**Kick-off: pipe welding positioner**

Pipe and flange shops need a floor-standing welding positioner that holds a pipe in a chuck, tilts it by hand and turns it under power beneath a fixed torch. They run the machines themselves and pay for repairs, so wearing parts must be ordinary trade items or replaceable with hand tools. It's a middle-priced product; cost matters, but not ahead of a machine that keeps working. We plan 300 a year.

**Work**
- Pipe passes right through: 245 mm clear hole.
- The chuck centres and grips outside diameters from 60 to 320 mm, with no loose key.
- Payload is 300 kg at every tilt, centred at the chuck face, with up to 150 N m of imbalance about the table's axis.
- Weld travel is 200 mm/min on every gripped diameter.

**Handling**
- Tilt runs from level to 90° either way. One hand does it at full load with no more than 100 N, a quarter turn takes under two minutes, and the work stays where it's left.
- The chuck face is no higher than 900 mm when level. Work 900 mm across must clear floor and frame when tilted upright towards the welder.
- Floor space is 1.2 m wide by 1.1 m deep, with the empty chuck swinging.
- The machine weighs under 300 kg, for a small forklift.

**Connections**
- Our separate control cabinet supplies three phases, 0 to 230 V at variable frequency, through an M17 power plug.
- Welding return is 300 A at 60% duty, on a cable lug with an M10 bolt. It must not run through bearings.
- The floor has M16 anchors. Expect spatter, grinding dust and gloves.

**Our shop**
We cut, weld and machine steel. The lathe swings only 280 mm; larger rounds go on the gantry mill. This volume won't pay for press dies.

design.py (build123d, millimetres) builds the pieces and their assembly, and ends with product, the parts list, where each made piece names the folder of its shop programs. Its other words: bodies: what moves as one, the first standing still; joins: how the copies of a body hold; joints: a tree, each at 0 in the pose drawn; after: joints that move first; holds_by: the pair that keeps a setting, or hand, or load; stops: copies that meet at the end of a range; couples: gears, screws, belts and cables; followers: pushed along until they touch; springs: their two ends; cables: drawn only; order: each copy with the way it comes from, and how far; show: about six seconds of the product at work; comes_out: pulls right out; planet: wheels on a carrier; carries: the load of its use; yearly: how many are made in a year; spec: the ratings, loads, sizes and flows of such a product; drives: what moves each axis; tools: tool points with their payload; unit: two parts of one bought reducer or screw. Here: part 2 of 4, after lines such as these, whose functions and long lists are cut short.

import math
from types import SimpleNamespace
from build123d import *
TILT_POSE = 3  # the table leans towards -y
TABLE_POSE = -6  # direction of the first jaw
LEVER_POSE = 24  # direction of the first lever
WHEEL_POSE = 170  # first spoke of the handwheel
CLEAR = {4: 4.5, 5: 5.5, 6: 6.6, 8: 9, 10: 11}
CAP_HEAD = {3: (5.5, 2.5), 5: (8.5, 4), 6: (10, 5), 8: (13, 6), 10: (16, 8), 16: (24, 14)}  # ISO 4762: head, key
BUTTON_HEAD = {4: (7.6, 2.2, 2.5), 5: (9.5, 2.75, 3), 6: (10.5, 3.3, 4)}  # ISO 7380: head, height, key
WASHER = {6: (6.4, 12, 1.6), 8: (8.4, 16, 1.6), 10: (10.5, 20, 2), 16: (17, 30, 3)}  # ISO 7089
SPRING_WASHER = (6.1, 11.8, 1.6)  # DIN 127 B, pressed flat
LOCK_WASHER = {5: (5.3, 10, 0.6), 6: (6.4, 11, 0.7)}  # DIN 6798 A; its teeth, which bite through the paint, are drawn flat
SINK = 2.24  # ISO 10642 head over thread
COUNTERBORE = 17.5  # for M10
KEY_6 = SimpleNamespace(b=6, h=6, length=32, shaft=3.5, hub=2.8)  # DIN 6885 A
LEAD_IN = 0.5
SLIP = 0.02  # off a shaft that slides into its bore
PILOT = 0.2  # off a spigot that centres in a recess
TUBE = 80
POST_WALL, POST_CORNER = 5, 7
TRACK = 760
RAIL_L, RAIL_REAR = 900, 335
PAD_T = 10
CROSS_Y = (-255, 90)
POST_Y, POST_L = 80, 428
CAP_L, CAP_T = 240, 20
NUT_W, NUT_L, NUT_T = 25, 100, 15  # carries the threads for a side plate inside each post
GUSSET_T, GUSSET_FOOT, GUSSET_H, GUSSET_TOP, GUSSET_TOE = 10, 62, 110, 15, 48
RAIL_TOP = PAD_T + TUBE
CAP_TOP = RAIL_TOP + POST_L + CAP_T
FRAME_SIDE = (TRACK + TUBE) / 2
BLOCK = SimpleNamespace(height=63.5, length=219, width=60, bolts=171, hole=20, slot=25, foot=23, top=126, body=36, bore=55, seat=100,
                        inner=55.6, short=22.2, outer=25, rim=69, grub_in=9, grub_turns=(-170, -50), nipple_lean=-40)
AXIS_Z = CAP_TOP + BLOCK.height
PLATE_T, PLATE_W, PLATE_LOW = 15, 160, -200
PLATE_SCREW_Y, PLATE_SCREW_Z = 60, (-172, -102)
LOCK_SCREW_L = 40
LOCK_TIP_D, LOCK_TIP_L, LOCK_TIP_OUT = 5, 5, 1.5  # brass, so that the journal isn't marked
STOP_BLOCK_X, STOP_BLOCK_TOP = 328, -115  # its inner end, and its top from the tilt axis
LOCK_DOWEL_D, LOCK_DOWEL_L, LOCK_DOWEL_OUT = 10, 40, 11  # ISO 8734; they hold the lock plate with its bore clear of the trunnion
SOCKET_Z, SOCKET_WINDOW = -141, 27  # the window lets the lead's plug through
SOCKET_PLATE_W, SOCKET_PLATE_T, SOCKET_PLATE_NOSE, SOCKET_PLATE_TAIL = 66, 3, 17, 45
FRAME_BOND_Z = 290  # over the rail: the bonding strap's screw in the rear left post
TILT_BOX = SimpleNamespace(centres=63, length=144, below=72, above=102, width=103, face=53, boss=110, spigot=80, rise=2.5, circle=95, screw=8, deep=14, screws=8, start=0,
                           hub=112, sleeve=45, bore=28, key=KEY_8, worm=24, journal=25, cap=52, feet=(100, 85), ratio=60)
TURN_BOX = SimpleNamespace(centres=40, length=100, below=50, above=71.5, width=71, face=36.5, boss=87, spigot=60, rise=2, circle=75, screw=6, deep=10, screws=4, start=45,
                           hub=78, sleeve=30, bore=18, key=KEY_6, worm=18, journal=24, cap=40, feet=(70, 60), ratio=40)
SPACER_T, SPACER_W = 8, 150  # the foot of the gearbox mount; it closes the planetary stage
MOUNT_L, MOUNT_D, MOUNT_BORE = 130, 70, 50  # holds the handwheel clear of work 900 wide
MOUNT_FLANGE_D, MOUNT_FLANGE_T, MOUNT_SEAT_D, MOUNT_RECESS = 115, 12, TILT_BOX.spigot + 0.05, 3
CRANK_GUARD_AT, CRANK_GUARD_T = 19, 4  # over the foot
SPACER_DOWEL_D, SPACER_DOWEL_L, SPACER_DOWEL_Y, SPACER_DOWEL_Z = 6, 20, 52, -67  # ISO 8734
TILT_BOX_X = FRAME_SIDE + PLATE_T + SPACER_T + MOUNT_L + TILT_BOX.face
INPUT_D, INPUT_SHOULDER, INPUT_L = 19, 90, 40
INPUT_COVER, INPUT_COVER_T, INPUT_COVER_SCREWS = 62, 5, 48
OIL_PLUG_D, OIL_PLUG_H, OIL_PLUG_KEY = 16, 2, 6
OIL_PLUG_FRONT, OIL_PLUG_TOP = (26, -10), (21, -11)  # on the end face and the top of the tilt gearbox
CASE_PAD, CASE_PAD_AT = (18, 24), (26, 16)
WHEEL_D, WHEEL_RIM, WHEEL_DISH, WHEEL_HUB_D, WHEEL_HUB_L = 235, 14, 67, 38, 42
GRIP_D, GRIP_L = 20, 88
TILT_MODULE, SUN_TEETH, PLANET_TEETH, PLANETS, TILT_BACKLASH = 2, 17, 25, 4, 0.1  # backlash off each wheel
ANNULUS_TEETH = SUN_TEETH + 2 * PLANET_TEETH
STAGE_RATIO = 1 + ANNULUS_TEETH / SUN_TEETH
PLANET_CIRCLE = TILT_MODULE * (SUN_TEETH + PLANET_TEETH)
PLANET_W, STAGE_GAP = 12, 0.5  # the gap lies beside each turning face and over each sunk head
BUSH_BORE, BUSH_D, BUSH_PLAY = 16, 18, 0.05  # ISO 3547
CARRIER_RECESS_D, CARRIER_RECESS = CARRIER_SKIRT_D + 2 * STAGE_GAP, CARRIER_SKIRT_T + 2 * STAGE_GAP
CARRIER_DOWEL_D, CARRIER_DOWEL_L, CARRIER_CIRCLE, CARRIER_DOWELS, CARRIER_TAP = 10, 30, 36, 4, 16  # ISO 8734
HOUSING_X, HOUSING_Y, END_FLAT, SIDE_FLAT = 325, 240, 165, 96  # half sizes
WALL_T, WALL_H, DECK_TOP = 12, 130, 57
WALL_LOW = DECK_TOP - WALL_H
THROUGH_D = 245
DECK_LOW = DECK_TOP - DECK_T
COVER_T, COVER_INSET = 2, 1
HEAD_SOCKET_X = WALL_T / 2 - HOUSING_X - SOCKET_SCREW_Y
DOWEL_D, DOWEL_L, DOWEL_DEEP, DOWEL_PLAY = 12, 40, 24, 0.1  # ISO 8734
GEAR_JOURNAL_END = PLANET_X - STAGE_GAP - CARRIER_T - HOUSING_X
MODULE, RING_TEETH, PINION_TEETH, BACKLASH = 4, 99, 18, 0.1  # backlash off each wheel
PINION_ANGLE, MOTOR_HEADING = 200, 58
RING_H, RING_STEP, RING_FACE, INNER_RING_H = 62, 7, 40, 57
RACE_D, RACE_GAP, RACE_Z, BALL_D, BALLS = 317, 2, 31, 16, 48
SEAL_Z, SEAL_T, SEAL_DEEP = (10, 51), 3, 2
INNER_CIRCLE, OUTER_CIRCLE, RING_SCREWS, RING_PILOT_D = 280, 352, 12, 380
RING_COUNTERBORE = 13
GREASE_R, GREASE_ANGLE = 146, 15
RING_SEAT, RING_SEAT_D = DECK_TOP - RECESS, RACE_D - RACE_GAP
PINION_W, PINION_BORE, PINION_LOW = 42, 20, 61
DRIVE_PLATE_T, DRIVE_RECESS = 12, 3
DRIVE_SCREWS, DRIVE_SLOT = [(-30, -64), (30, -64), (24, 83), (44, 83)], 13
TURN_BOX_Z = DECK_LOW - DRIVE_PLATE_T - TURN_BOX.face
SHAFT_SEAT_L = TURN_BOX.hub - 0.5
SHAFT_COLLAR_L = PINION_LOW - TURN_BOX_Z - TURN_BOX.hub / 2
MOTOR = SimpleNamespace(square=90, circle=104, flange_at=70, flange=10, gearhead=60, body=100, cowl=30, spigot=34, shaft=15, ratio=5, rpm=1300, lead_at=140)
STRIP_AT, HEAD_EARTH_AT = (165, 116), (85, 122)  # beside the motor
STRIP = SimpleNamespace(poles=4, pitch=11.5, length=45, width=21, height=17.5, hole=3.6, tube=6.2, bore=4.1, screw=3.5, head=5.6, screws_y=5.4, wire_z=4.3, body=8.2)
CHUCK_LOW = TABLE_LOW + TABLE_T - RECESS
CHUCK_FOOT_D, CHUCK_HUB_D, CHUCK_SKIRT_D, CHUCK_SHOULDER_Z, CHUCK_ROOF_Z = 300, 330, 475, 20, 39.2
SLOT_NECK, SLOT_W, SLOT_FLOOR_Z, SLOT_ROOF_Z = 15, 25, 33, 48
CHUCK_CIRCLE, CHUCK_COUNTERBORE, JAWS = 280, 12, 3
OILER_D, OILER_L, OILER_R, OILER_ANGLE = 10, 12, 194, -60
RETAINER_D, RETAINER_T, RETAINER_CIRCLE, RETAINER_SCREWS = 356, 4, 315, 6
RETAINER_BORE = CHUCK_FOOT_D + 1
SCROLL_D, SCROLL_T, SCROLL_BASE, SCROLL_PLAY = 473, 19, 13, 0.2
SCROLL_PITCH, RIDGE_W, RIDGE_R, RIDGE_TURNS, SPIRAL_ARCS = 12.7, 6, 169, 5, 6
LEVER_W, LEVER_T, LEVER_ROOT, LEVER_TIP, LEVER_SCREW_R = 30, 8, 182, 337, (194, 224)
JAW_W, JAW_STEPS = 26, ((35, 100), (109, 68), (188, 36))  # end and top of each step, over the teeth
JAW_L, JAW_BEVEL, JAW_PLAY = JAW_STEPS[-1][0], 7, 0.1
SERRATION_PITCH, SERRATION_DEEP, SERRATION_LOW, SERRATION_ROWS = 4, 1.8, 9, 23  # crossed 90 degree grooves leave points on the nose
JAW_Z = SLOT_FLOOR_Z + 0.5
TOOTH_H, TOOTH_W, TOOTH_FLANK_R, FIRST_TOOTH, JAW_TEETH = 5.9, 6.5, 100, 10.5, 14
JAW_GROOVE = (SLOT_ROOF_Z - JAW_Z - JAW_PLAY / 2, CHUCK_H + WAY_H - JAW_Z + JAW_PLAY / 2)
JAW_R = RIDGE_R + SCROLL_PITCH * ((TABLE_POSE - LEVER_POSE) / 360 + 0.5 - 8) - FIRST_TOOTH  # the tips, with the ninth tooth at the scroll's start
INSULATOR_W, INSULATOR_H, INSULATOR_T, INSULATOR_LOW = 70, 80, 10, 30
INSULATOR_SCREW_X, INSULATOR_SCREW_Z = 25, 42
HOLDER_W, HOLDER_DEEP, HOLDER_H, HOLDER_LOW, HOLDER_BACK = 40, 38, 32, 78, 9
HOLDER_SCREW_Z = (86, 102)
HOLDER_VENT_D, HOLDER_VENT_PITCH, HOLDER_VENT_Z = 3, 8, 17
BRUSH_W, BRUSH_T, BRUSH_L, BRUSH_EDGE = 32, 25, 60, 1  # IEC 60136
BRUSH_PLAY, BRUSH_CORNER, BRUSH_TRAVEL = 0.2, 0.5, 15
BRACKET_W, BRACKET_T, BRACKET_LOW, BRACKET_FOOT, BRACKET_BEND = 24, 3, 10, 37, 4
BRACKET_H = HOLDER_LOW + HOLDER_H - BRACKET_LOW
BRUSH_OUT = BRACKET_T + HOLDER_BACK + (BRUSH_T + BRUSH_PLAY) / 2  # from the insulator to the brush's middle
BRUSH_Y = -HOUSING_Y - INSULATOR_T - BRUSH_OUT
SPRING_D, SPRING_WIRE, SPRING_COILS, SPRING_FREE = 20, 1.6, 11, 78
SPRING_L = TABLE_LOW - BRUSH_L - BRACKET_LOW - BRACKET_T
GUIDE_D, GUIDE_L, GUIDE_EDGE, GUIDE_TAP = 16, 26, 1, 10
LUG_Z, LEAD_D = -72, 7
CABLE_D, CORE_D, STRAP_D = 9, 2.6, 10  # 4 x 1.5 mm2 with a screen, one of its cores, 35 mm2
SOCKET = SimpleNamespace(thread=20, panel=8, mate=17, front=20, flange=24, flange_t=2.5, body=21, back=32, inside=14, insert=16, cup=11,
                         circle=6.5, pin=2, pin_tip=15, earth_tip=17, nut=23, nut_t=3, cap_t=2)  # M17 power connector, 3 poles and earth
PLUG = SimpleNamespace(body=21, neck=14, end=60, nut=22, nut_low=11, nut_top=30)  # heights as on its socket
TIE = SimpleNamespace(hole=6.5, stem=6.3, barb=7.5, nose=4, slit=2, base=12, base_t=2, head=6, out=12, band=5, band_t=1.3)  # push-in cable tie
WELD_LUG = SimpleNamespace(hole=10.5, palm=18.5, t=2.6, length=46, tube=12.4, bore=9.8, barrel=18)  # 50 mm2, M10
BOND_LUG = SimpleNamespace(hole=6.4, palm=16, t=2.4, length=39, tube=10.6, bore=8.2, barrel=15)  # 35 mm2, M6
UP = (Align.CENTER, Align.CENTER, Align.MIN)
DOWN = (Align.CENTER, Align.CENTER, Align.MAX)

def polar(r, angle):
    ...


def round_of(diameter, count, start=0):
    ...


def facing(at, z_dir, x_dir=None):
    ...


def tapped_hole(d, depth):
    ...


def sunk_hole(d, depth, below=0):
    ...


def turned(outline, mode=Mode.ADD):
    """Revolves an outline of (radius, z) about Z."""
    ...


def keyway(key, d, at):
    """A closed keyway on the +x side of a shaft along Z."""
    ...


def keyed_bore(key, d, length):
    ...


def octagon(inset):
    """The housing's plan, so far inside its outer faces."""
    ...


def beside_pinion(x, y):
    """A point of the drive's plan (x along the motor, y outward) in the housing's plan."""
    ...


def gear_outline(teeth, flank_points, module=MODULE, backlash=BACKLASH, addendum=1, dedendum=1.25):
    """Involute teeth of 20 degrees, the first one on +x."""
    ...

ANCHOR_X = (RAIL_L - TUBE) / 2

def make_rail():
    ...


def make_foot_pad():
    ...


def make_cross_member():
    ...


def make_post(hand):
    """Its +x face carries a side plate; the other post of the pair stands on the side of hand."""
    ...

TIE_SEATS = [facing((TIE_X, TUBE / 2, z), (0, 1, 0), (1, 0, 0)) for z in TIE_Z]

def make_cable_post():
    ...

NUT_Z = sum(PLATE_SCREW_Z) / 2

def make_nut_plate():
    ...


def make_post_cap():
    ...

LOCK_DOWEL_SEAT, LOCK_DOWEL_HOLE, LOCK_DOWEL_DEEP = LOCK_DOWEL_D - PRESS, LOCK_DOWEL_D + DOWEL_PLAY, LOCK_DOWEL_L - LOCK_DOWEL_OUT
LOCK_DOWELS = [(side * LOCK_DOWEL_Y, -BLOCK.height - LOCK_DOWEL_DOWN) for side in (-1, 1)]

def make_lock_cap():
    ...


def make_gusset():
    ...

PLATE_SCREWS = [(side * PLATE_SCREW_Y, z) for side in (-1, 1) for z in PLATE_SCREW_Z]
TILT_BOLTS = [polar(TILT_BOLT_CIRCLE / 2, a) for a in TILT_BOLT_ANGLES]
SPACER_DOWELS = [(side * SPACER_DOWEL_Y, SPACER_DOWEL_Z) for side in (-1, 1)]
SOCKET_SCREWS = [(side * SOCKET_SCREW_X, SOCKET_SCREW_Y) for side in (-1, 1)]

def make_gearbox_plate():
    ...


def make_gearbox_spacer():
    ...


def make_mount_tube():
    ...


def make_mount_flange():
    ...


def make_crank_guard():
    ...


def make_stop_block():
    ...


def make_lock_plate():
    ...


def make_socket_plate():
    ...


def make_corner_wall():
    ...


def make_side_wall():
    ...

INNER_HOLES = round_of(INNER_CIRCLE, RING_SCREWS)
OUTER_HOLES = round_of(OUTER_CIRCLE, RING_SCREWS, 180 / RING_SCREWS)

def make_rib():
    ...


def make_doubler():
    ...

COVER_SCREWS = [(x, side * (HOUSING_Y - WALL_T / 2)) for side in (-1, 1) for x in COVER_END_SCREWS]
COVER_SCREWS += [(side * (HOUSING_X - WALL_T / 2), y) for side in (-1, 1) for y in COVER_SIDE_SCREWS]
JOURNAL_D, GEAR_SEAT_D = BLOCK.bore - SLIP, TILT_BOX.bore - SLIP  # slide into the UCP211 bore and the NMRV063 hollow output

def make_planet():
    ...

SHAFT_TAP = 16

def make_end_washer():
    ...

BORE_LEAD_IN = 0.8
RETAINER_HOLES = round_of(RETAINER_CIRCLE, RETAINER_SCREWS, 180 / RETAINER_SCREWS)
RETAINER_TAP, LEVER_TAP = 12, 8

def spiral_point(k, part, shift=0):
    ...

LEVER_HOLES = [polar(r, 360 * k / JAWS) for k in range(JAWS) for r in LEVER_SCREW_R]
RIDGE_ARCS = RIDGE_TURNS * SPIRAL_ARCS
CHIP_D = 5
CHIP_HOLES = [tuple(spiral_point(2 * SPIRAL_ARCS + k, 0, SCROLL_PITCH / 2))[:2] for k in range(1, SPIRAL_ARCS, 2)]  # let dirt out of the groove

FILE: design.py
def make_scroll():
    bore, half = CHUCK_HUB_D / 2, RIDGE_W / 2
    with BuildPart() as scroll:
        turned([(bore, 0), (SCROLL_D / 2, 0), (SCROLL_D / 2, SCROLL_BASE), (bore + LEAD_IN, SCROLL_BASE), (bore, SCROLL_BASE - LEAD_IN)])
        with BuildSketch(Plane.XY.offset(SCROLL_BASE)):
            with BuildLine():
                for k in range(RIDGE_ARCS):
                    for side in (-half, half):
                        ThreePointArc(*[spiral_point(k, part, side) for part in (0, 0.5, 1)])
                for k, way in ((0, -1), (RIDGE_ARCS, 1)):  # round ends
                    ThreePointArc(spiral_point(k, 0, -half), spiral_point(k, 0) + Vector(0, way * half), spiral_point(k, 0, half))
            make_face()
        extrude(amount=SCROLL_T - SCROLL_BASE, dir=(0, 0, 1))
        with Locations(*[facing(p, (0, 0, -1)) for p in LEVER_HOLES]):
            tapped_hole(6, LEVER_TAP)
        with Locations(*CHIP_HOLES):
            Hole(CHIP_D / 2)
    return scroll.part


def make_retaining_ring():
    with BuildPart() as ring:
        with BuildSketch():
            Circle(RETAINER_D / 2)
            Circle(RETAINER_BORE / 2, mode=Mode.SUBTRACT)
            with Locations(*RETAINER_HOLES):
                Circle(CLEAR[6] / 2, mode=Mode.SUBTRACT)
        extrude(amount=RETAINER_T)
    return ring.part


def make_lever():
    length = LEVER_TIP - LEVER_ROOT
    with BuildPart() as lever:
        with BuildSketch() as plan:
            Rectangle(length, LEVER_W, align=(Align.MIN, Align.CENTER))
            fillet(plan.vertices().group_by(Axis.X)[-1], 0.4 * LEVER_W)
        extrude(amount=LEVER_T)
        with Locations(*[facing((r - LEVER_ROOT, 0, 0), (0, 0, -1)) for r in LEVER_SCREW_R]):
            sunk_hole(6, LEVER_T)
    return lever.part


FOOT_W, NECK_W = SLOT_W - JAW_PLAY, SLOT_NECK - JAW_PLAY
TOOTH_END = TOOTH_W / 2 - TOOTH_FLANK_R + math.sqrt(TOOTH_FLANK_R**2 - (FOOT_W / 2) ** 2)  # half the tooth at its ends


def tooth_places(number):
    """Each jaw's teeth stand a third of a pitch beyond those of the jaw before."""
    return [FIRST_TOOTH + SCROLL_PITCH * (k + (number - 1) / JAWS) for k in range(JAW_TEETH)]


def serration(at):
    """The section of one groove in a jaw's nose."""
    Polygon((0, at - SERRATION_DEEP), (SERRATION_DEEP, at), (0, at + SERRATION_DEEP), align=None)


def make_jaw(number):
    y = FOOT_W / 2
    with BuildPart() as jaw:
        with BuildSketch(Plane.XZ):
            for end, top in JAW_STEPS:
                with Locations((0, TOOTH_H)):
                    Rectangle(end, top - TOOTH_H, align=Align.MIN)
        extrude(amount=JAW_W / 2, both=True)
        chamfer(jaw.edges().filter_by(Axis.Z).group_by(Axis.X)[0], JAW_BEVEL)
        with BuildSketch(Plane.XZ):  # against sliding
            for k in range(SERRATION_ROWS):
                serration(SERRATION_LOW + k * SERRATION_PITCH)
        extrude(amount=JAW_W / 2, both=True, mode=Mode.SUBTRACT)
        with BuildSketch():  # against turning
            for side in (-1, 1):
                serration(side * SERRATION_PITCH / 2)
        extrude(amount=JAW_STEPS[0][1], mode=Mode.SUBTRACT)
        with BuildSketch(Plane.YZ):  # foot and neck
            Polygon((y, 0), (JAW_W, 0), (JAW_W, JAW_GROOVE[1]), (NECK_W / 2, JAW_GROOVE[1]), (NECK_W / 2, JAW_GROOVE[0]), (y, JAW_GROOVE[0]), align=None)
            mirror(about=Plane.YZ)
        extrude(amount=JAW_L, dir=(1, 0, 0), mode=Mode.SUBTRACT)
        with BuildSketch():  # convex on both flanks, so that they fit every turn of the scroll
            for x in tooth_places(number):
                with BuildLine():
                    for side in (-1, 1):
                        ThreePointArc((x + side * TOOTH_END, -y), (x + side * TOOTH_W / 2, 0), (x + side * TOOTH_END, y))
                        Line((x - TOOTH_END, side * y), (x + TOOTH_END, side * y))
                make_face()
        extrude(amount=TOOTH_H, dir=(0, 0, 1))
    return jaw.part


# ================================================================ earth brush
def make_insulator():
    """Lies flat: y runs up from its lower edge, z = 0 is its back."""
    with BuildPart() as insulator:
        with BuildSketch():
            RectangleRounded(INSULATOR_W, INSULATOR_H, 3, align=(Align.CENTER, Align.MIN))
        extrude(amount=INSULATOR_T)
        with Locations(*[(side * INSULATOR_SCREW_X, INSULATOR_SCREW_Z - INSULATOR_LOW) for side in (-1, 1)]):
            Hole(CLEAR[6] / 2)
        with Locations(*[facing((0, z - INSULATOR_LOW, 0), (0, 0, -1)) for z in HOLDER_SCREW_Z]):
            sunk_hole(5, INSULATOR_T)
    return insulator.part


POCKET_Y = HOLDER_BACK + (BRUSH_T + BRUSH_PLAY) / 2


def make_brush_holder():
    """y = 0 is its back."""
    with BuildPart() as holder:
        with BuildSketch():
            RectangleRounded(HOLDER_W, HOLDER_DEEP, 2, align=(Align.CENTER, Align.MAX))
            with Locations((0, -POCKET_Y)):  # broached for a stock 25 x 32 brush
                RectangleRounded(BRUSH_W + BRUSH_PLAY, BRUSH_T + BRUSH_PLAY, BRUSH_CORNER, mode=Mode.SUBTRACT)
        extrude(amount=HOLDER_H)
        with Locations(*[facing((0, 0, z - HOLDER_LOW), (0, 1, 0)) for z in HOLDER_SCREW_Z]):
            Hole(5 / 2, POCKET_Y)
        with Locations(*[facing((k * HOLDER_VENT_PITCH, -HOLDER_DEEP, HOLDER_VENT_Z), (0, -1, 0)) for k in (-1, 0, 1)]):
            Hole(HOLDER_VENT_D / 2, HOLDER_BACK)
    return holder.part


def make_spring_bracket():
    """y = 0 is its back, z = 0 the underside of its foot."""
    with BuildPart() as bracket:
        with BuildSketch(Plane.YZ) as side:
            Polygon((0, 0), (0, BRACKET_H), (-BRACKET_T, BRACKET_H), (-BRACKET_T, BRACKET_T), (-BRACKET_FOOT, BRACKET_T), (-BRACKET_FOOT, 0), align=None)
            fillet(side.vertices().sort_by_distance((0, 0, 0))[0], BRACKET_BEND + BRACKET_T)
            fillet(side.vertices().sort_by_distance((-BRACKET_T, BRACKET_T, 0))[0], BRACKET_BEND)
        extrude(amount=BRACKET_W / 2, both=True)
        with Locations(*[facing((0, 0, z - BRACKET_LOW), (0, 1, 0)) for z in HOLDER_SCREW_Z], Pos(0, -BRUSH_OUT, 0)):
            Hole(CLEAR[5] / 2, 2 * BRACKET_T)
    return bracket.part


def make_spring_guide():
    with BuildPart() as guide:
        turned([(0, 0), (GUIDE_D / 2, 0), (GUIDE_D / 2, GUIDE_L - GUIDE_EDGE), (GUIDE_D / 2 - GUIDE_EDGE, GUIDE_L), (0, GUIDE_L)])
        with Locations(facing((0, 0, 0), (0, 0, -1))):
            tapped_hole(5, GUIDE_TAP)
    return guide.part


def make_brush_spring():
    with BuildPart() as spring:
        Cylinder(SPRING_D / 2, SPRING_L, align=UP)
        Hole(SPRING_D / 2 - SPRING_WIRE)
    return spring.part


def make_brush():
    with BuildPart() as brush:
        Box(BRUSH_W, BRUSH_T, BRUSH_L, align=UP)
        chamfer(brush.edges().filter_by(Axis.Z), BRUSH_EDGE)
    return brush.part


# ================================================================ bought: pillow block
def make_block_housing():
    hub = BLOCK.top - BLOCK.height
    with BuildPart() as housing:
        with BuildSketch(Plane.XZ):
            with BuildLine():
                x, z = polar(hub, 5)
                ThreePointArc((x, BLOCK.height + z), (0, BLOCK.top), (-x, BLOCK.height + z))
                toe = x + (BLOCK.height + z) * z / x
                Polyline((-x, BLOCK.height + z), (-toe, 0), (toe, 0), (x, BLOCK.height + z))
            make_face()
        extrude(amount=BLOCK.body / 2, both=True)
        fillet(housing.edges().filter_by(Axis.Y, reverse=True).filter_by_position(Axis.Z, 1, BLOCK.top + 1), 4)
        with Locations(facing((0, 0, BLOCK.height), (0, 1, 0))):
            Cylinder(0.88 * hub, BLOCK.body + 2)
        with BuildSketch():
            RectangleRounded(BLOCK.length, BLOCK.width, 10)
        foot = extrude(amount=BLOCK.foot, mode=Mode.PRIVATE)
        add(foot.fillet(3, foot.edges().group_by(Axis.Z)[-1]))
        with Locations(Pos(0, 0, BLOCK.height) * Rot(0, BLOCK.nipple_lean, 0)):  # the grease nipple on its boss
            Cylinder(7, hub + 1, align=UP)
            Cylinder(2.4, hub + 6, align=UP)
            with Locations((0, 0, hub + 6)):
                Sphere(3.2)
        with Locations((0, 0, BLOCK.height)):
            Sphere(BLOCK.seat / 2 + 0.1, mode=Mode.SUBTRACT)  # the insert swivels in this seat
        Box(1.7 * hub, BLOCK.width - 14, 0.6 * BLOCK.foot, mode=Mode.SUBTRACT)
        with BuildSketch():
            with GridLocations(BLOCK.bolts, 0, 2, 1):
                SlotOverall(BLOCK.slot, BLOCK.hole)
        extrude(amount=BLOCK.foot, mode=Mode.SUBTRACT)
    return housing.part


def make_block_outer_ring():
    with BuildPart() as ring:
        Sphere(BLOCK.seat / 2)
        Cylinder(BLOCK.seat, BLOCK.outer, mode=Mode.INTERSECT)
        Hole(BLOCK.rim / 2 + 0.05)
        with Locations((0, 0, -BLOCK.outer / 2), (0, 0, BLOCK.outer / 2)):
            Cylinder(0.2 * BLOCK.rim + 0.3 * BLOCK.seat, 2.4, mode=Mode.SUBTRACT)  # the seals lie a little deep
    return ring.part


GRUB_Z = BLOCK.inner - BLOCK.short - BLOCK.grub_in


def make_block_inner_ring():
    with BuildPart() as ring:
        with Locations((0, 0, -BLOCK.short)):
            Cylinder(BLOCK.rim / 2, BLOCK.inner, align=UP)
        Hole(BLOCK.bore / 2)
        chamfer(ring.edges().filter_by(GeomType.CIRCLE), 0.6)
        with Locations(*[facing((*polar(BLOCK.rim / 2, a), GRUB_Z), polar(1, a)) for a in BLOCK.grub_turns]):
            Hole(10 / 2, BLOCK.rim / 4)
    return ring.part


def make_nipple_cap():
    with BuildPart() as cap:
        Cylinder(4.2, 10, align=UP)
        fillet(cap.edges().group_by(Axis.Z)[-1], 3)
        Cylinder(6, 1.5, align=UP)
        Cylinder(2.4, 5, align=UP, mode=Mode.SUBTRACT)
        with Locations((0, 0, 5)):  # snaps over the nipple's head
            Sphere(3.22, mode=Mode.SUBTRACT)
    return cap.part


# ================================================================ bought: worm gearboxes (output along Z, worm along X on the +y side)
def along_worm(box, x):
    return facing((x, box.centres, 0), (1, 0, 0), (0, 1, 0))


def wheel_r(box):
    return box.centres - box.worm / 2 - 0.5


def worm_case(box):
    frame, rim, high, middle = 0.17 * box.width, 0.05 * box.length, box.above + box.below, (box.above - box.below) / 2
    inside, half = box.width - 2 * frame, box.length / 2
    with BuildPart() as case:
        with BuildSketch(Plane.XY.offset(inside / 2)):  # a rectangular mounting frame on each side
            with Locations((0, middle)):
                RectangleRounded(box.length, high, 4)
        extrude(amount=frame)
        with BuildSketch(Plane.XY.offset(box.width / 2)):
            with Locations((0, middle)):
                RectangleRounded(box.length - 2 * rim, high - 2 * rim, 5)
        extrude(amount=-0.85 * frame, mode=Mode.SUBTRACT)
        Cylinder(box.boss / 2, box.face, align=UP)
        Cylinder(box.spigot / 2, box.face + box.rise, align=UP)
        with Locations(*[Location((x, y, box.feet[1] / 2), (90, 0, 0)) for x in (-box.feet[0] / 2, box.feet[0] / 2) for y in (-box.below, box.above)],
                       *[Location((x, y, box.feet[1] / 2), (0, 90, 0)) for x in (-half, half) for y in (-box.feet[0] / 2, box.above - box.below + box.feet[0] / 2)]):
            Hole(box.screw / 2 + 0.25, rim + 1)
        with Locations((0, 0, box.face)):
            with PolarLocations(box.circle / 2, box.screws, box.start):
                Cylinder(box.screw / 2, box.deep, align=DOWN, mode=Mode.SUBTRACT)
        mirror(about=Plane.XY)
        Cylinder(box.below - rim - 3, inside)
        with Locations((0, 0.22 * box.centres)):  # the worm's barrel
            Box(box.length - 2, box.above - rim - 0.22 * box.centres, inside, align=(Align.CENTER, Align.MIN, Align.CENTER))
        for k in range(-2, 3):  # cooling fins
            with BuildSketch(Plane.XY.offset(k * inside / 6)):
                with Locations((0, middle)):
                    RectangleRounded(box.length - 6, high - 2, 0.12 * box.length)
            extrude(amount=0.022 * inside, both=True)
        Cylinder(wheel_r(box) + 2, 0.4 * box.width, mode=Mode.SUBTRACT)
        Hole(box.sleeve / 2 + 0.05)
        with Locations((0, 0, -box.face - box.rise), (0, 0, box.face + box.rise)):  # the shaft seals lie a little deep
            Cylinder(0.8 * box.sleeve, 4, mode=Mode.SUBTRACT)
        with Locations(along_worm(box, 0)):
            Cylinder(box.journal / 2 + 0.05, box.length, mode=Mode.SUBTRACT)
            Cylinder(box.journal / 2 + 3, 0.5 * box.length, mode=Mode.SUBTRACT)
        with Locations(along_worm(box, 1 - half)):
            Cylinder(box.cap / 2, 5, align=UP, mode=Mode.SUBTRACT)
            with PolarLocations(0.65 * box.cap, 4, 45):
                Cylinder(box.screw / 2 - 0.6, 10, align=UP, mode=Mode.SUBTRACT)
    return case.part


def make_worm_cap(box):
    with BuildPart() as cap:
        Cylinder(box.cap / 2, 5, align=UP)
        chamfer(cap.edges().group_by(Axis.Z)[0], 0.8)
    return cap.part


def make_worm_wheel(box):
    with BuildPart() as wheel:
        Cylinder(box.sleeve / 2, box.hub)
        Cylinder(wheel_r(box), 0.4 * box.width - 0.2)
        keyed_bore(box.key, box.bore, box.hub)
    return wheel.part


def make_tilt_worm_wheel():
    with BuildPart() as wheel:
        add(make_worm_wheel(TILT_BOX))
        with Locations(*[facing((0, 0, end * TILT_BOX.hub / 2), (0, 0, end)) for end in (-1, 1)]):
            Cone(TILT_BOX.bore / 2, TILT_BOX.bore / 2 + BORE_LEAD_IN, BORE_LEAD_IN, align=DOWN, mode=Mode.SUBTRACT)
    return wheel.part


def make_tilt_case():
    end, boss = TILT_BOX.length / 2 - 1, OIL_PLUG_D + 5
    plugs = [facing((-end, *OIL_PLUG_FRONT), (-1, 0, 0)), facing((end, 0, 0), (1, 0, 0)),
             facing((OIL_PLUG_TOP[0], TILT_BOX.above - OIL_PLUG_H, OIL_PLUG_TOP[1]), (0, 1, 0))]
    with BuildPart() as case:
        add(worm_case(TILT_BOX))
        with Locations(along_worm(TILT_BOX, end)):  # bearing cover at the input, with its four screws
            Box(INPUT_COVER, INPUT_COVER, INPUT_COVER_T, align=UP)
            Cylinder(TILT_BOX.cap / 2, 9, align=UP)
            Cylinder(TILT_BOX.journal / 2 + 0.05, 9, align=UP, mode=Mode.SUBTRACT)
            with GridLocations(INPUT_COVER_SCREWS, INPUT_COVER_SCREWS, 2, 2):
                add(make_cap_screw(6, INPUT_COVER_T).moved(Pos(0, 0, INPUT_COVER_T)))
        with Locations(*plugs):  # oil plugs on their bosses
            Cylinder(boss / 2, 12, align=DOWN)
            Cylinder(OIL_PLUG_D / 2, OIL_PLUG_H, align=UP)
        for plug in plugs:
            with BuildSketch(plug * Pos(0, 0, OIL_PLUG_H)):
                RegularPolygon(OIL_PLUG_KEY / 2, 6, major_radius=False)
            extrude(amount=-2 * OIL_PLUG_H, mode=Mode.SUBTRACT)
        with BuildSketch(facing((-end, *CASE_PAD_AT), (-1, 0, 0), (0, 1, 0))):
            RectangleRounded(*CASE_PAD, 2)
        extrude(amount=1)
    return case.part


INPUT_KEY_AT = INPUT_SHOULDER + INPUT_L / 2


def worm_outline(box, end):
    """The worm at its pitch diameter between two thrust collars, and its journals."""
    r, w, tail, collar = box.journal / 2, box.worm / 2, 6.1 - box.length / 2, box.length / 4 - 0.05
    half = [(w, collar - 3), (r + 2.5, collar - 3), (r + 2.5, collar), (r, collar)]
    return [(0, tail), (r, tail), *[(a, -z) for a, z in half[::-1]], *half, (r, end)]


def make_tilt_worm():
    end, seat = INPUT_SHOULDER + INPUT_L, (INPUT_D - SLIP) / 2
    with BuildPart() as worm:
        turned(worm_outline(TILT_BOX, INPUT_SHOULDER) + [(seat, INPUT_SHOULDER), (seat, end - 1), (seat - 1, end), (0, end)])
        keyway(KEY_6, INPUT_D, INPUT_KEY_AT)
        with Locations((0, 0, end)):
            tapped_hole(6, SHAFT_TAP)
    return worm.part


MOTOR_HOLES = round_of(MOTOR.circle, 4, 45)


def make_turn_case():
    with BuildPart() as case:
        add(worm_case(TURN_BOX))
        with Locations(along_worm(TURN_BOX, MOTOR.flange_at)):  # square motor flange
            Cylinder(25, MOTOR.flange_at - TURN_BOX.length / 2 + 1, align=DOWN)
            Box(MOTOR.square, MOTOR.square, MOTOR.flange, align=DOWN)
            Cylinder(TURN_BOX.journal / 2 + 0.05, MOTOR.flange_at / 2, align=DOWN, mode=Mode.SUBTRACT)
            Cylinder(MOTOR.spigot / 2 + 0.03, 4, align=DOWN, mode=Mode.SUBTRACT)
            with Locations(*MOTOR_HOLES):
                Cylinder(6 / 2, MOTOR.flange, align=DOWN, mode=Mode.SUBTRACT)
    return case.part


MOTOR_KEY = SimpleNamespace(b=5, hub=2.3)


def make_turn_worm():
    end = MOTOR.flange_at - 4
    with BuildPart() as worm:
        turned(worm_outline(TURN_BOX, end) + [(0, end)])
        with Locations((0, 0, end)):
            keyed_bore(MOTOR_KEY, MOTOR.shaft, 60)
    return worm.part


def make_handwheel():
    rim_r = (WHEEL_D - WHEEL_RIM) / 2
    with BuildPart() as wheel:
        Cylinder(WHEEL_HUB_D / 2, WHEEL_HUB_L, align=UP)
        fillet(wheel.edges().filter_by(GeomType.CIRCLE), 3)
        with Locations((0, 0, WHEEL_DISH)):
            Torus(rim_r, WHEEL_RIM / 2, rotation=(0, 0, 60))
        for angle in (0, 120, 240):  # dished spokes
            for r, z, wide, thick in ((WHEEL_HUB_D / 2 - 6, WHEEL_HUB_L - 12, 21, 11), (rim_r, WHEEL_DISH - 1, 17, 8)):
                with BuildSketch(Plane(origin=(*polar(r, angle), z), x_dir=polar(1, angle + 90), z_dir=polar(1, angle))):
                    RectangleRounded(wide, thick, 0.35 * thick)
            loft()
        with Locations((*polar(rim_r - 8, 120), WHEEL_DISH - 10)):  # boss of the crank handle
            Cylinder(GRIP_D / 2 + 1, 21, align=UP)
        keyed_bore(KEY_6, INPUT_D, 2 * WHEEL_HUB_L)
    return wheel.part


def make_crank_handle():
    with BuildPart() as grip:
        turned([(0, 0), (0.38 * GRIP_D, 0), (0.38 * GRIP_D, 8), (0.44 * GRIP_D, 12), (GRIP_D / 2, GRIP_L), (0, GRIP_L)])
        fillet(grip.edges().group_by(Axis.Z)[-1], 3)
    return grip.part


# ================================================================ bought: gear motor (z = 0 is the mounting face)
MOTOR_FRONT = -MOTOR.gearhead
MOTOR_REAR = MOTOR_FRONT - MOTOR.body
MOTOR_ROUND = MOTOR.square / 2 - 1


def motor_square(z):
    with BuildSketch(Plane.XY.offset(z)) as square:
        RectangleRounded(MOTOR.square, MOTOR.square, 6)
        with Locations(*MOTOR_HOLES):
            Circle(CLEAR[6] / 2, mode=Mode.SUBTRACT)
    return square.sketch


def make_gearhead():
    with BuildPart() as head:
        extrude(motor_square(0), amount=-MOTOR.gearhead)
        Cylinder(MOTOR.spigot / 2, 3, align=UP)
        Hole(MOTOR.shaft / 2 + 0.05)
        with Locations((0, 0, -20)):
            Cylinder(36, 30, align=DOWN, mode=Mode.SUBTRACT)
    return head.part


def make_gearhead_shaft():
    r = (MOTOR.shaft - SLIP) / 2
    with BuildPart() as shaft:
        turned([(0, -34), (33, -34), (33, -20.1), (r, -20.1), (r, 31), (r - 1, 32), (0, 32)])
        with Locations((r, 0, 18)):
            Box(4, MOTOR_KEY.b, 24)
    return shaft.part


def make_motor_stator():
    with BuildPart() as stator:
        extrude(motor_square(MOTOR_FRONT), amount=-MOTOR.flange)
        with BuildSketch(Plane.XY.offset(MOTOR_REAR)):
            Circle(MOTOR_ROUND)
            with PolarLocations(MOTOR_ROUND, 24, 7.5):
                Rectangle(7, 6, mode=Mode.SUBTRACT)
        extrude(amount=MOTOR.body - MOTOR.flange)
        with Locations(facing((MOTOR_ROUND - 5, 0, -MOTOR.lead_at), (1, 0, 0))):  # outlet of the leads
            Box(20, 20, 13, align=UP)
        Hole(6.05)
        with Locations((0, 0, MOTOR_FRONT - 15)):
            Cylinder(24.3, MOTOR.body - 30, align=DOWN, mode=Mode.SUBTRACT)
    return stator.part


def make_motor_rotor():
    top, low, fan = MOTOR_FRONT - 15.1, MOTOR_REAR + 15.1, MOTOR_REAR - 6
    with BuildPart() as rotor:
        turned([(0, fan - 16), (6, fan - 16), (6, fan - 2), (36, fan - 2), (36, fan), (6, fan), (6, low), (24, low), (24, top), (6, top), (6, -35), (0, -35)])
        with Locations((0, 0, fan - 2)):
            with PolarLocations(23, 8):
                Box(24, 2, 14, align=DOWN)
    return rotor.part

def make_motor_cowl():
    with BuildPart() as cowl:
        with Locations((0, 0, MOTOR_REAR + 6)):
            Cylinder(MOTOR_ROUND + 1, MOTOR.cowl + 6, align=DOWN)
            Cylinder(MOTOR_ROUND, MOTOR.cowl + 5, align=DOWN, mode=Mode.SUBTRACT)
        with BuildSketch(Plane.XY.offset(MOTOR_REAR - MOTOR.cowl)):
            with PolarLocations(25, 12):
                SlotOverall(26, 5)
        extrude(amount=2, mode=Mode.SUBTRACT)
    return cowl.part


# ================================================================ bought: slewing ring (z = 0 is the foot of the inner ring)
def make_inner_ring():
    bore, r, c = THROUGH_D / 2, (RING_SEAT_D - PILOT) / 2, LEAD_IN
    with BuildPart() as ring:
        turned([(bore, 0), (r - c, 0), (r, c), (r, INNER_RING_H), (bore + 1, INNER_RING_H), (bore, INNER_RING_H - 1)])
        with Locations((0, 0, RACE_Z)):
            Torus(RACE_D / 2, BALL_D / 2 + 0.05, mode=Mode.SUBTRACT)
        for z in SEAL_Z:
            turned([(r - SEAL_DEEP, z), (r, z), (r, z + SEAL_T), (r - SEAL_DEEP, z + SEAL_T)], Mode.SUBTRACT)
        with Locations((0, 0, INNER_RING_H)):
            with Locations(*INNER_HOLES):
                CounterBoreHole(CLEAR[10] / 2, COUNTERBORE / 2, RING_COUNTERBORE)
        with Locations(polar(GREASE_R, GREASE_ANGLE)):  # grease way to the race
            Cylinder(2.5, RACE_Z + 3, align=UP, mode=Mode.SUBTRACT)
        with Locations(facing((*polar(GREASE_R, GREASE_ANGLE), RACE_Z), polar(1, GREASE_ANGLE))):
            Cylinder(2, BALL_D, align=UP, mode=Mode.SUBTRACT)
    return ring.part


RING_TAP = 20


def make_gear_ring():
    r, pilot = (RACE_D + RACE_GAP) / 2, (RING_PILOT_D - PILOT) / 2
    with BuildPart() as ring:
        extrude(gear_outline(RING_TEETH, 3).moved(Pos(0, 0, RING_STEP)), amount=RING_FACE)
        turned([(0, RING_STEP), (pilot, RING_STEP), (pilot, RING_H - LEAD_IN), (pilot - LEAD_IN, RING_H), (0, RING_H)])
        Hole(r)
        with Locations((0, 0, RACE_Z)):
            Torus(RACE_D / 2, BALL_D / 2 + 0.05, mode=Mode.SUBTRACT)
        with Locations((0, 0, RING_H)):
            with Locations(*OUTER_HOLES):
                Cylinder(10 / 2, RING_TAP, align=DOWN, mode=Mode.SUBTRACT)
    return ring.part


def make_ring_balls():
    with BuildPart() as balls:
        with PolarLocations(RACE_D / 2, BALLS):
            Sphere(BALL_D / 2)
    return balls.part


def make_ring_seal():
    inner, outer = (RING_SEAT_D - PILOT) / 2 - SEAL_DEEP, (RACE_D + RACE_GAP) / 2 + 0.5  # the lip presses on the outer ring
    with BuildPart() as seal:
        turned([(inner, 0), (inner + SEAL_DEEP, 0), (outer, SEAL_T - 1), (outer, SEAL_T), (inner, SEAL_T)])
    return seal.part


# ================================================================ bought: electrical and small parts
def hexagon(across, z, height):
    with BuildSketch(Plane.XY.offset(z)) as flats:
        RegularPolygon(across / 2, 6, major_radius=False)
    return extrude(flats.sketch, amount=height, mode=Mode.PRIVATE)


SOCKET_PINS = round_of(SOCKET.circle, 4, 45)  # the last is the earth
SOCKET_KEY = (1.6, 2)


def make_socket_shell():
    r, mate, body = SOCKET.thread / 2, SOCKET.mate / 2, SOCKET.body / 2
    with BuildPart() as shell:
        turned([(CABLE_D / 2 + 0.1, -SOCKET.back), (body - 3, -SOCKET.back), (body, 4 - SOCKET.back), (body, -SOCKET.flange_t), (SOCKET.flange / 2, -SOCKET.flange_t), (SOCKET.flange / 2, 0),
                (r, 0), (r, SOCKET.panel), (mate, SOCKET.panel), (mate, SOCKET.front - LEAD_IN), (mate - LEAD_IN, SOCKET.front), (SOCKET.inside / 2, SOCKET.front),
                (SOCKET.inside / 2, 8 - SOCKET.back), (CABLE_D / 2 + 0.1, 8 - SOCKET.back)])
        with Locations((0, 0, -SOCKET.insert / 2)):
            Cylinder(SOCKET.inside / 2 + 0.6, 2, mode=Mode.SUBTRACT)
    return shell.part


def make_socket_insert():
    with BuildPart() as insert:
        turned([(0, -SOCKET.insert), (SOCKET.inside / 2, -SOCKET.insert), (SOCKET.inside / 2, SOCKET.front), (SOCKET.cup / 2, SOCKET.front), (SOCKET.cup / 2, SOCKET.panel), (0, SOCKET.panel)])
        with Locations((0, 0, -SOCKET.insert / 2)):  # the collar that locks it in the shell
            Cylinder(SOCKET.inside / 2 + 0.6, 2)
        with Locations((0, SOCKET.cup / 2, SOCKET.panel)):  # the key for the plug
            Box(*SOCKET_KEY, SOCKET.front - SOCKET.panel, align=UP)
        add(make_socket_pins(), mode=Mode.SUBTRACT)
    return insert.part


def make_socket_pins():
    with BuildPart() as pins:
        for place, tip in zip(SOCKET_PINS, 3 * [SOCKET.pin_tip] + [SOCKET.earth_tip]):  # the earth makes first and breaks last
            with Locations((*place, -SOCKET.insert)):
                Cylinder(SOCKET.pin / 2, SOCKET.insert + tip, align=UP)
            with Locations(place):  # the collar by which it latches in the insert
                Cylinder(SOCKET.pin / 2 + 0.4, 2)
    return pins.part


def make_socket_nut():
    with BuildPart() as nut:
        add(hexagon(SOCKET.nut, SOCKET_PLATE_T, SOCKET.nut_t))
        Hole(SOCKET.thread / 2)
    return nut.part


def make_socket_cap():
    with BuildPart() as cap:
        with Locations((0, 0, PLUG.nut_low)):
            Cylinder(PLUG.nut / 2, SOCKET.front + SOCKET.cap_t - PLUG.nut_low, align=UP)
            chamfer(cap.edges().group_by(Axis.Z)[-1], 2 * LEAD_IN)
            Cylinder(SOCKET.mate / 2, SOCKET.front - PLUG.nut_low, align=UP, mode=Mode.SUBTRACT)
    return cap.part


def make_plug():
    nose, low, collar, body = SOCKET.cup / 2 - 0.1, SOCKET.panel + 0.5, SOCKET.front + 3, PLUG.body / 2
    with BuildPart() as plug:
        turned([(0, low), (nose - LEAD_IN, low), (nose, low + LEAD_IN), (nose, SOCKET.front), (SOCKET.mate / 2 - 0.1, SOCKET.front), (SOCKET.mate / 2 - 0.1, collar), (PLUG.neck / 2, collar),
                (PLUG.neck / 2, PLUG.nut_top + 0.2), (body, PLUG.nut_top + 0.2), (body, PLUG.end - 4), (body - 3, PLUG.end), (0, PLUG.end)])
        with Locations((0, SOCKET.cup / 2, low)):
            Box(SOCKET_KEY[0] + 0.2, SOCKET_KEY[1] + 0.2, SOCKET.front - low, align=UP, mode=Mode.SUBTRACT)
        with Locations(*[(*place, low) for place in SOCKET_PINS]):
            Cylinder(SOCKET.pin / 2, SOCKET.front - low, align=UP, mode=Mode.SUBTRACT)
        with Locations((0, 0, PLUG.end)):
            Hole(CABLE_D / 2 + 0.1, 20)
    return plug.part


def make_plug_nut():
    mate, outside, neck, collar = SOCKET.mate / 2, PLUG.nut / 2, PLUG.neck / 2 + 0.1, SOCKET.front + 3
    with BuildPart() as nut:
        turned([(mate, PLUG.nut_low), (outside, PLUG.nut_low), (outside, PLUG.nut_top), (neck, PLUG.nut_top), (neck, collar), (mate, collar)])
    return nut.part


def make_strip_housing():
    with BuildPart() as housing:
        Box(STRIP.length - 2, STRIP.hole + 2.4, 2.5, align=UP)
        with GridLocations(STRIP.pitch, 0, STRIP.poles, 1):
            Box(STRIP.pitch - 1, STRIP.width, STRIP.body, align=UP)
            with GridLocations(0, 2 * STRIP.screws_y, 1, 2):
                Cylinder(STRIP.head / 2 + 1.05, STRIP.height, align=UP)
                with Locations((0, 0, STRIP.wire_z)):
                    Cylinder(STRIP.head / 2 + 0.05, STRIP.height, align=UP, mode=Mode.SUBTRACT)
            with Locations(Location((0, 0, STRIP.wire_z), (90, 0, 0))):
                Cylinder(STRIP.tube / 2 + 0.03, STRIP.width, mode=Mode.SUBTRACT)
        with GridLocations(STRIP.pitch, 0, STRIP.poles - 1, 1):
            Hole(STRIP.hole / 2)
    return housing.part


def make_strip_terminals():
    with BuildPart() as terminals:
        with GridLocations(STRIP.pitch, 0, STRIP.poles, 1):
            with GridLocations(0, 2 * STRIP.screws_y, 1, 2):
                with Locations((0, 0, STRIP.wire_z)):
                    Cylinder(STRIP.screw / 2, 7, align=UP)
                with Locations((0, 0, STRIP.wire_z + 7)):
                    Cylinder(STRIP.head / 2, 2.5, align=UP)
                with Locations((0, 0, STRIP.wire_z + 9.5)):
                    Box(STRIP.head, 0.8, 2, mode=Mode.SUBTRACT)
            with Locations(Location((0, 0, STRIP.wire_z), (90, 0, 0))):
                Cylinder(STRIP.tube / 2, STRIP.width - 4)
                Cylinder(STRIP.bore / 2, STRIP.width, mode=Mode.SUBTRACT)
    return terminals.part


def make_lug(lug):
    end = lug.length - lug.palm / 2
    with BuildPart() as body:
        with BuildSketch():
            Circle(lug.palm / 2)
            Rectangle(lug.palm / 2, lug.palm, align=(Align.MIN, Align.CENTER))
            Circle(lug.hole / 2, mode=Mode.SUBTRACT)
        extrude(amount=lug.t)
        with BuildSketch(Plane.YZ.offset(lug.palm / 2)):
            with Locations((0, lug.t / 2)):
                RectangleRounded(lug.palm, lug.t, 0.2 * lug.t)
        with BuildSketch(Plane.YZ.offset(end - lug.barrel)):
            with Locations((0, lug.tube / 2)):
                RectangleRounded(lug.tube, lug.tube, 0.4 * lug.tube)
        loft()
        with Locations(facing((end, 0, lug.tube / 2), (1, 0, 0))):
            Cylinder(lug.tube / 2 - 0.05, lug.barrel, align=DOWN)
            Cylinder(lug.bore / 2, lug.barrel - 1, align=DOWN, mode=Mode.SUBTRACT)
    return body.part


def make_cable_tie():
    catch, loop = -POST_WALL - 0.1, STRAP_D / 2 + 0.1
    with BuildPart() as tie:
        turned([(0, catch - TIE.nose), (TIE.nose / 2, catch - TIE.nose), (TIE.barb / 2, catch), (TIE.stem / 2, catch), (TIE.stem / 2, 0), (TIE.base / 2, 0), (TIE.base / 2, TIE.base_t), (0, TIE.base_t)])
        Box(TIE.slit, TIE.base, TIE.nose - catch, align=DOWN, mode=Mode.SUBTRACT)
        Box(TIE.head, TIE.head, TIE.out, align=UP)
        with Locations(facing((0, 0, TIE.out), (1, 0, 0))):
            Cylinder(loop + TIE.band_t, TIE.band)
            Cylinder(loop, TIE.base, mode=Mode.SUBTRACT)
    return tie.part


def make_oiler():
    with BuildPart() as oiler:
        Cylinder(OILER_D / 2, OILER_L, align=DOWN)
        chamfer(oiler.edges().filter_by(GeomType.CIRCLE), LEAD_IN)
        Cylinder(2, 2, mode=Mode.SUBTRACT)
        with Locations((0, 0, -2.2)):
            Sphere(2.2)  # the ball that shuts it
    return oiler.part


def make_grease_nipple():
    with BuildPart() as nipple:
        turned([(1.25, -5.5), (3, -5.5), (3, 3), (2.45, 4.4), (2.45, 5.8), (3.25, 6.8), (3.25, 7.9), (1.6, 10.5), (0, 10.5), (0, 3), (1.25, 3)])
        add(hexagon(7, 0, 3))
        Cylinder(1.25, 3, align=UP, mode=Mode.SUBTRACT)
    return nipple.part


def make_key(key):
    with BuildPart() as body:
        with BuildSketch():
            SlotOverall(key.length, key.b)
        extrude(amount=key.h)
        chamfer(body.edges().group_by(Axis.Z)[-1], 0.3)
    return body.part


def make_dowel(d, length):
    with BuildPart() as dowel:
        Cylinder(d / 2, length, align=UP)
        chamfer(dowel.edges().filter_by(GeomType.CIRCLE), d / 10)
    return dowel.part


def make_planet_bush():
    return make_washer(BUSH_BORE, BUSH_D, PLANET_W)


def make_washer(bore, outside, thickness):
    with BuildPart() as washer:
        Cylinder(outside / 2, thickness, align=UP)
        Hole(bore / 2)
    return washer.part


def screw(d, length, head, key=0, deep=0):
    """A shank down from z = 0 under a head outline of (radius, z), with a hexagon socket."""
    top = head[-1][1]
    with BuildPart() as body:
        turned([(0, -length), (d / 2 - 0.6, -length), (d / 2, 0.6 - length), *head, (0, top)])
        if key:
            add(hexagon(key, top - deep, deep), mode=Mode.SUBTRACT)
    return body.part


def make_cap_screw(d, length):
    head, key = CAP_HEAD[d]
    return screw(d, length, [(d / 2, 0), (head / 2, 0), (head / 2, 0.9 * d), (head / 2 - 0.09 * d, d)], key, 0.55 * d)


def make_lock_screw():
    with BuildPart() as body:
        add(make_cap_screw(8, LOCK_SCREW_L - LOCK_TIP_OUT))
        add(make_lock_tip(), mode=Mode.SUBTRACT)
    return body.part


def make_lock_tip():
    with BuildPart() as tip:
        with Locations((0, 0, -LOCK_SCREW_L)):
            Cylinder(LOCK_TIP_D / 2, LOCK_TIP_L, align=UP)
    return tip.part


def make_button_screw(d, length):
    head, high, key = BUTTON_HEAD[d]
    return screw(d, length, [(d / 2, 0), (head / 2, 0), (head / 2, 0.15 * high), (0.42 * head, 0.55 * high), (0.25 * head, high)], key, 0.6 * high)


def make_sunk_screw(d, length):
    return screw(d, length, [(d / 2, (1 - SINK) * d / 2), (SINK * d / 2, 0)], CAP_HEAD[d][1] - 1, 0.4 * d)


def make_grub_screw(d, length):
    return screw(d, length, [(d / 2, 0)], d / 2, 0.4 * d)


def make_hex_bolt(d, length, across, high):
    with BuildPart() as bolt:
        add(screw(d, length, [(d / 2, 0)]))
        add(hexagon(across, 0, high))
    return bolt.part


# ================================================================ places
FLIP = Rot(180, 0, 0)
HEAD = Pos(0, 0, AXIS_Z) * Rot(TILT_POSE, 0, 0)
TABLE = HEAD * Rot(0, 0, TABLE_POSE)
CHUCK = TABLE * Pos(0, 0, CHUCK_LOW)
SCROLL = HEAD * Rot(0, 0, LEVER_POSE) * Pos(0, 0, CHUCK_LOW + CHUCK_SHOULDER_Z)
JAW = [CHUCK * Rot(0, 0, 360 * k / JAWS) * Pos(JAW_R, 0, JAW_Z) for k in range(JAWS)]
LEVER = [SCROLL * Rot(0, 0, 360 * k / JAWS) for k in range(JAWS)]

DRIVE = HEAD * Pos(*beside_pinion(0, 0)) * Rot(0, 0, MOTOR_HEADING)
REDUCER = DRIVE * Pos(0, 0, TURN_BOX_Z)
PINION_POSE = PINION_ANGLE + 180 + (PINION_ANGLE - TABLE_POSE) * RING_TEETH / PINION_TEETH + 180 / PINION_TEETH
PINION = HEAD * Pos(*beside_pinion(0, 0)) * Rot(0, 0, PINION_POSE)
SHAFT = PINION * Pos(0, 0, PINION_LOW - SHAFT_COLLAR_L - SHAFT_SEAT_L)
GEAR_MOTOR = REDUCER * facing((MOTOR.flange_at, TURN_BOX.centres, 0), (-1, 0, 0), (0, 1, 0))
TERMINALS = DRIVE * facing((*STRIP_AT, DECK_LOW), (0, 0, -1), (0, 1, 0))
HEAD_EARTH = DRIVE * facing((*HEAD_EARTH_AT, DECK_LOW), (0, 0, -1), (1, 0, 0))
HEAD_SOCKET = HEAD * facing((HEAD_SOCKET_X, 0, WALL_LOW), (0, 0, -1), (0, 1, 0))
HEAD_BOND = HEAD_SOCKET * Pos(*SOCKET_SCREWS[0], SOCKET_PLATE_T) * Rot(0, 0, 90)
GUARD = {side: HEAD * Location((0, 0, DECK_TOP), (0, 0, 90 - 90 * side)) for side in (-1, 1)}

TRUNNION = {side: HEAD * facing((side * HOUSING_X, 0, 0), (side, 0, 0), (0, 0, 1)) for side in (-1, 1)}
CAP = {side: Pos(side * TRACK / 2, 0, CAP_TOP - CAP_T) * Rot(0, 0, 90) for side in (-1, 1)}
PILLOW = {side: Pos(side * TRACK / 2, 0, CAP_TOP) * Rot(0, 0, -90 * side) for side in (-1, 1)}
INSERT = {side: PILLOW[side] * Location((0, 0, BLOCK.height), (-90, 0, 0)) for side in (-1, 1)}
SIDE_PLATE = {side: facing((side * FRAME_SIDE, 0, AXIS_Z), (side, 0, 0), (0, side, 0)) for side in (-1, 1)}
GEARBOX = facing((-TILT_BOX_X, 0, AXIS_Z), (1, 0, 0), (0, 1, 0))
CARRIER = TRUNNION[-1] * Pos(0, 0, GEAR_JOURNAL_END)
STAGE = SIDE_PLATE[-1] * Pos(0, 0, CARRIER_RECESS)
PLANET_ANGLES = [90 - TILT_POSE + 360 * k / PLANETS for k in range(PLANETS)]
PLANET = [STAGE * Rot(0, 0, a) * Pos(PLANET_CIRCLE / 2, 0) * Rot(0, 0, -a * ANNULUS_TEETH / PLANET_TEETH) for a in PLANET_ANGLES]
SUN = STAGE * Rot(0, 0, PLANET_ANGLES[0] * STAGE_RATIO)
SPACER = SIDE_PLATE[-1] * Pos(0, 0, PLATE_T)
TILT_WORM = GEARBOX * along_worm(TILT_BOX, 0) * Rot(0, 0, WHEEL_POSE - 90)
HANDWHEEL = TILT_WORM * Pos(0, 0, INPUT_SHOULDER)
LOCK = Pos(FRAME_SIDE + PLATE_T / 2, 0, AXIS_Z + JOURNAL_D / 2 + LOCK_SCREW_L)


def post_place(side, end):
    return Pos(side * TRACK / 2, end * POST_Y, RAIL_TOP) * Rot(0, 0, 90 - 90 * side)


CABLE_POST = post_place(-1, 1)
FRAME_BOND = CABLE_POST * facing((TUBE / 2, 0, FRAME_BOND_Z), (1, 0, 0), (0, 1, 0))
TIES = [CABLE_POST * seat for seat in TIE_SEATS]
FRAME_SOCKET = SIDE_PLATE[-1] * Pos(0, SOCKET_Z, PLATE_T)
INSULATOR = HEAD * facing((0, -HOUSING_Y, INSULATOR_LOW), (0, -1, 0), (1, 0, 0))
BRUSH = HEAD * Pos(0, BRUSH_Y, 0)
LUG = BRUSH * facing((0, WELD_LUG.tube / 2, LUG_Z), (0, -1, 0), (0, 0, 1))


def key_place(key, d, at):
    return facing((d / 2 - key.shaft, 0, at), (1, 0, 0), (0, 0, 1))


def wall_place(k):
    """The wall on the k-th side of the octagon, counted from the right side wall; two corner walls stand upside down."""
    a, b = Vector(octagon(0)[k]), Vector(octagon(0)[(k + 1) % 8])
    place = HEAD * facing((a + b) / 2 + Vector(0, 0, WALL_LOW), (0, 0, 1), b - a)
    return place * Location((0, 0, WALL_H), (0, 180, 0)) if k in (1, 5) else place


if __name__ == "__main__":
    rail, foot_pad, cross_member, post, post_cap, gusset = make_rail(), make_foot_pad(), make_cross_member(), make_post(-1), make_post_cap(), make_gusset()
    side_wall, corner_wall, rib, doubler, dowel, lever = make_side_wall(), make_corner_wall(), make_rib(), make_doubler(), make_dowel(DOWEL_D, DOWEL_L), make_lever()
    block_housing, block_outer, block_inner, nipple_cap = make_block_housing(), make_block_outer_ring(), make_block_inner_ring(), make_nipple_cap()
    ring_seal, key_6, bond_lug, cable_tie, end_washer = make_ring_seal(), make_key(KEY_6), make_lug(BOND_LUG), make_cable_tie(), make_end_washer()
    socket_plate, socket_shell, socket_insert, socket_pins, socket_nut = make_socket_plate(), make_socket_shell(), make_socket_insert(), make_socket_pins(), make_socket_nut()
    washer_6, washer_8, washer_10, washer_16 = (make_washer(*WASHER[d]) for d in (6, 8, 10, 16))
    cap_3x16, cap_6x20, cap_6x80, cap_8x25 = (make_cap_screw(*size) for size in ((3, 16), (6, 20), (6, 80), (8, 25)))
    cap_10x25, cap_10x35, cap_10x55, cap_16x45 = (make_cap_screw(*size) for size in ((10, 25), (10, 35), (10, 55), (16, 45)))
    button_4x8, button_5x10, button_6x12, button_6x16 = (make_button_screw(*size) for size in ((4, 8), (5, 10), (6, 12), (6, 16)))
    nut_plate, lock_washer_5, lock_washer_6 = make_nut_plate(), make_washer(*LOCK_WASHER[5]), make_washer(*LOCK_WASHER[6])
    sunk_5x20, sunk_6x14, sunk_6x20, sunk_8x20 = make_sunk_screw(5, 20), make_sunk_screw(6, 14), make_sunk_screw(6, 20), make_sunk_screw(8, 20)
    grub_10x10, hex_8x25, spring_washer = make_grub_screw(10, 10), make_hex_bolt(8, 25, 13, 5.3), make_washer(*SPRING_WASHER)
    planet, planet_bush = make_planet(), make_planet_bush()
    carrier_dowel, spacer_dowel = make_dowel(CARRIER_DOWEL_D, CARRIER_DOWEL_L), make_dowel(SPACER_DOWEL_D, SPACER_DOWEL_L)
    lock_dowel = make_dowel(LOCK_DOWEL_D, LOCK_DOWEL_L)
    sides = (-1, 1)
    block_seats = [PILLOW[s] * Pos(e * BLOCK.bolts / 2, 0, BLOCK.foot) for s in sides for e in sides]
    plate_seats = [SIDE_PLATE[s] * Pos(*p, PLATE_T) for s in sides for p in PLATE_SCREWS]
    gearbox_seats = [SIDE_PLATE[-1] * Pos(*p) * FLIP for p in TILT_BOLTS]
    drive_seats = [DRIVE * Pos(*p, DECK_LOW - DRIVE_PLATE_T) * FLIP for p in DRIVE_SCREWS]
    insulator_seats = [INSULATOR * Pos(s * INSULATOR_SCREW_X, INSULATOR_SCREW_Z - INSULATOR_LOW, INSULATOR_T) for s in sides]
    cover_seats = [HEAD * Pos(*p, WALL_LOW - COVER_T) * FLIP for p in COVER_SCREWS]
    sockets = (FRAME_SOCKET, HEAD_SOCKET)
    socket_seats = [FRAME_SOCKET * Pos(*p, SOCKET_PLATE_T) for p in SOCKET_SCREWS] + [HEAD_SOCKET * Pos(*SOCKET_SCREWS[1], SOCKET_PLATE_T)]
    bond_seats = [place * Pos(0, 0, BOND_LUG.t) for place in (FRAME_BOND, HEAD_BOND)]
    end_seats = [PINION * Pos(0, 0, TURN_BOX_Z - TURN_BOX.hub / 2) * FLIP, PINION * Pos(0, 0, PINION_LOW + PINION_W), HANDWHEEL * Pos(0, 0, WHEEL_HUB_L)]

    assembly = Compound(children=[
        *[Pos(s * TRACK / 2, RAIL_REAR - RAIL_L / 2, PAD_T + TUBE / 2) * Rot(0, 0, 90) * rail for s in sides],  # Rail
        *[Pos(s * TRACK / 2, RAIL_REAR - RAIL_L / 2 + e * ANCHOR_X) * foot_pad for s in sides for e in sides],  # Foot pad
        *[Pos(0, y, PAD_T + TUBE / 2) * cross_member for y in CROSS_Y],  # Cross member
        *[post_place(s, s) * post for s in sides],  # Post
        post_place(1, -1) * make_post(1),  # Handed post-1
        CABLE_POST * make_cable_post(),  # Cable post-1
        *[SIDE_PLATE[s] * Pos(s * e * PLATE_SCREW_Y, NUT_Z, -POST_WALL - NUT_T) * nut_plate for s in sides for e in sides],  # Nut plate
        CAP[-1] * post_cap,  # Post cap-1
        CAP[1] * make_lock_cap(),  # Lock cap-1
        Pos(STOP_BLOCK_X, 0, AXIS_Z + STOP_BLOCK_TOP) * make_stop_block(),  # Stop block-1
        *[facing((s * TRACK / 2 - e * GUSSET_T / 2, e * CAP_L / 2, RAIL_TOP), (e, 0, 0), (0, e, 0)) * gusset for s in sides for e in sides],  # Gusset
        SIDE_PLATE[-1] * make_gearbox_plate(),  # Gearbox plate-1
        SIDE_PLATE[1] * make_lock_plate(),  # Lock plate-1
        *[SIDE_PLATE[1] * Pos(*p, -LOCK_DOWEL_DEEP) * lock_dowel for p in LOCK_DOWELS],  # Lock dowel
        *[seat * washer_10 for seat in plate_seats],  # Plate washer
        *[seat * Pos(0, 0, WASHER[10][2]) * cap_10x35 for seat in plate_seats],  # Plate screw
        LOCK * make_lock_screw(),  # Lock screw-1
        LOCK * make_lock_tip(),  # Lock tip-1

        *[PILLOW[s] * block_housing for s in sides],  # Pillow block
        *[INSERT[s] * block_outer for s in sides],  # Pillow outer ring
        *[INSERT[s] * block_inner for s in sides],  # Pillow inner ring
        *[PILLOW[s] * Pos(0, 0, BLOCK.height) * Rot(0, BLOCK.nipple_lean, 0) * Pos(0, 0, BLOCK.top - BLOCK.height + 1) * nipple_cap for s in sides],  # Nipple cap
        *[INSERT[s] * facing((*polar(JOURNAL_D / 2 + 10, a), GRUB_Z), polar(1, a)) * grub_10x10 for s in sides for a in BLOCK.grub_turns],  # Grub screw
        *[seat * washer_16 for seat in block_seats],  # Block washer
        *[seat * Pos(0, 0, WASHER[16][2]) * cap_16x45 for seat in block_seats],  # Block screw

        SPACER * make_gearbox_spacer(),  # Gearbox spacer-1
        SPACER * Pos(0, 0, SPACER_T) * make_mount_tube(),  # Mount tube-1
        SPACER * Pos(0, 0, SPACER_T + MOUNT_L - MOUNT_FLANGE_T) * make_mount_flange(),  # Mount flange-1
        SPACER * Pos(0, 0, SPACER_T + CRANK_GUARD_AT) * make_crank_guard(),  # Crank guard-1
        *[SPACER * Pos(*p, SPACER_T - SPACER_DOWEL_L) * spacer_dowel for p in SPACER_DOWELS],  # Spacer dowel
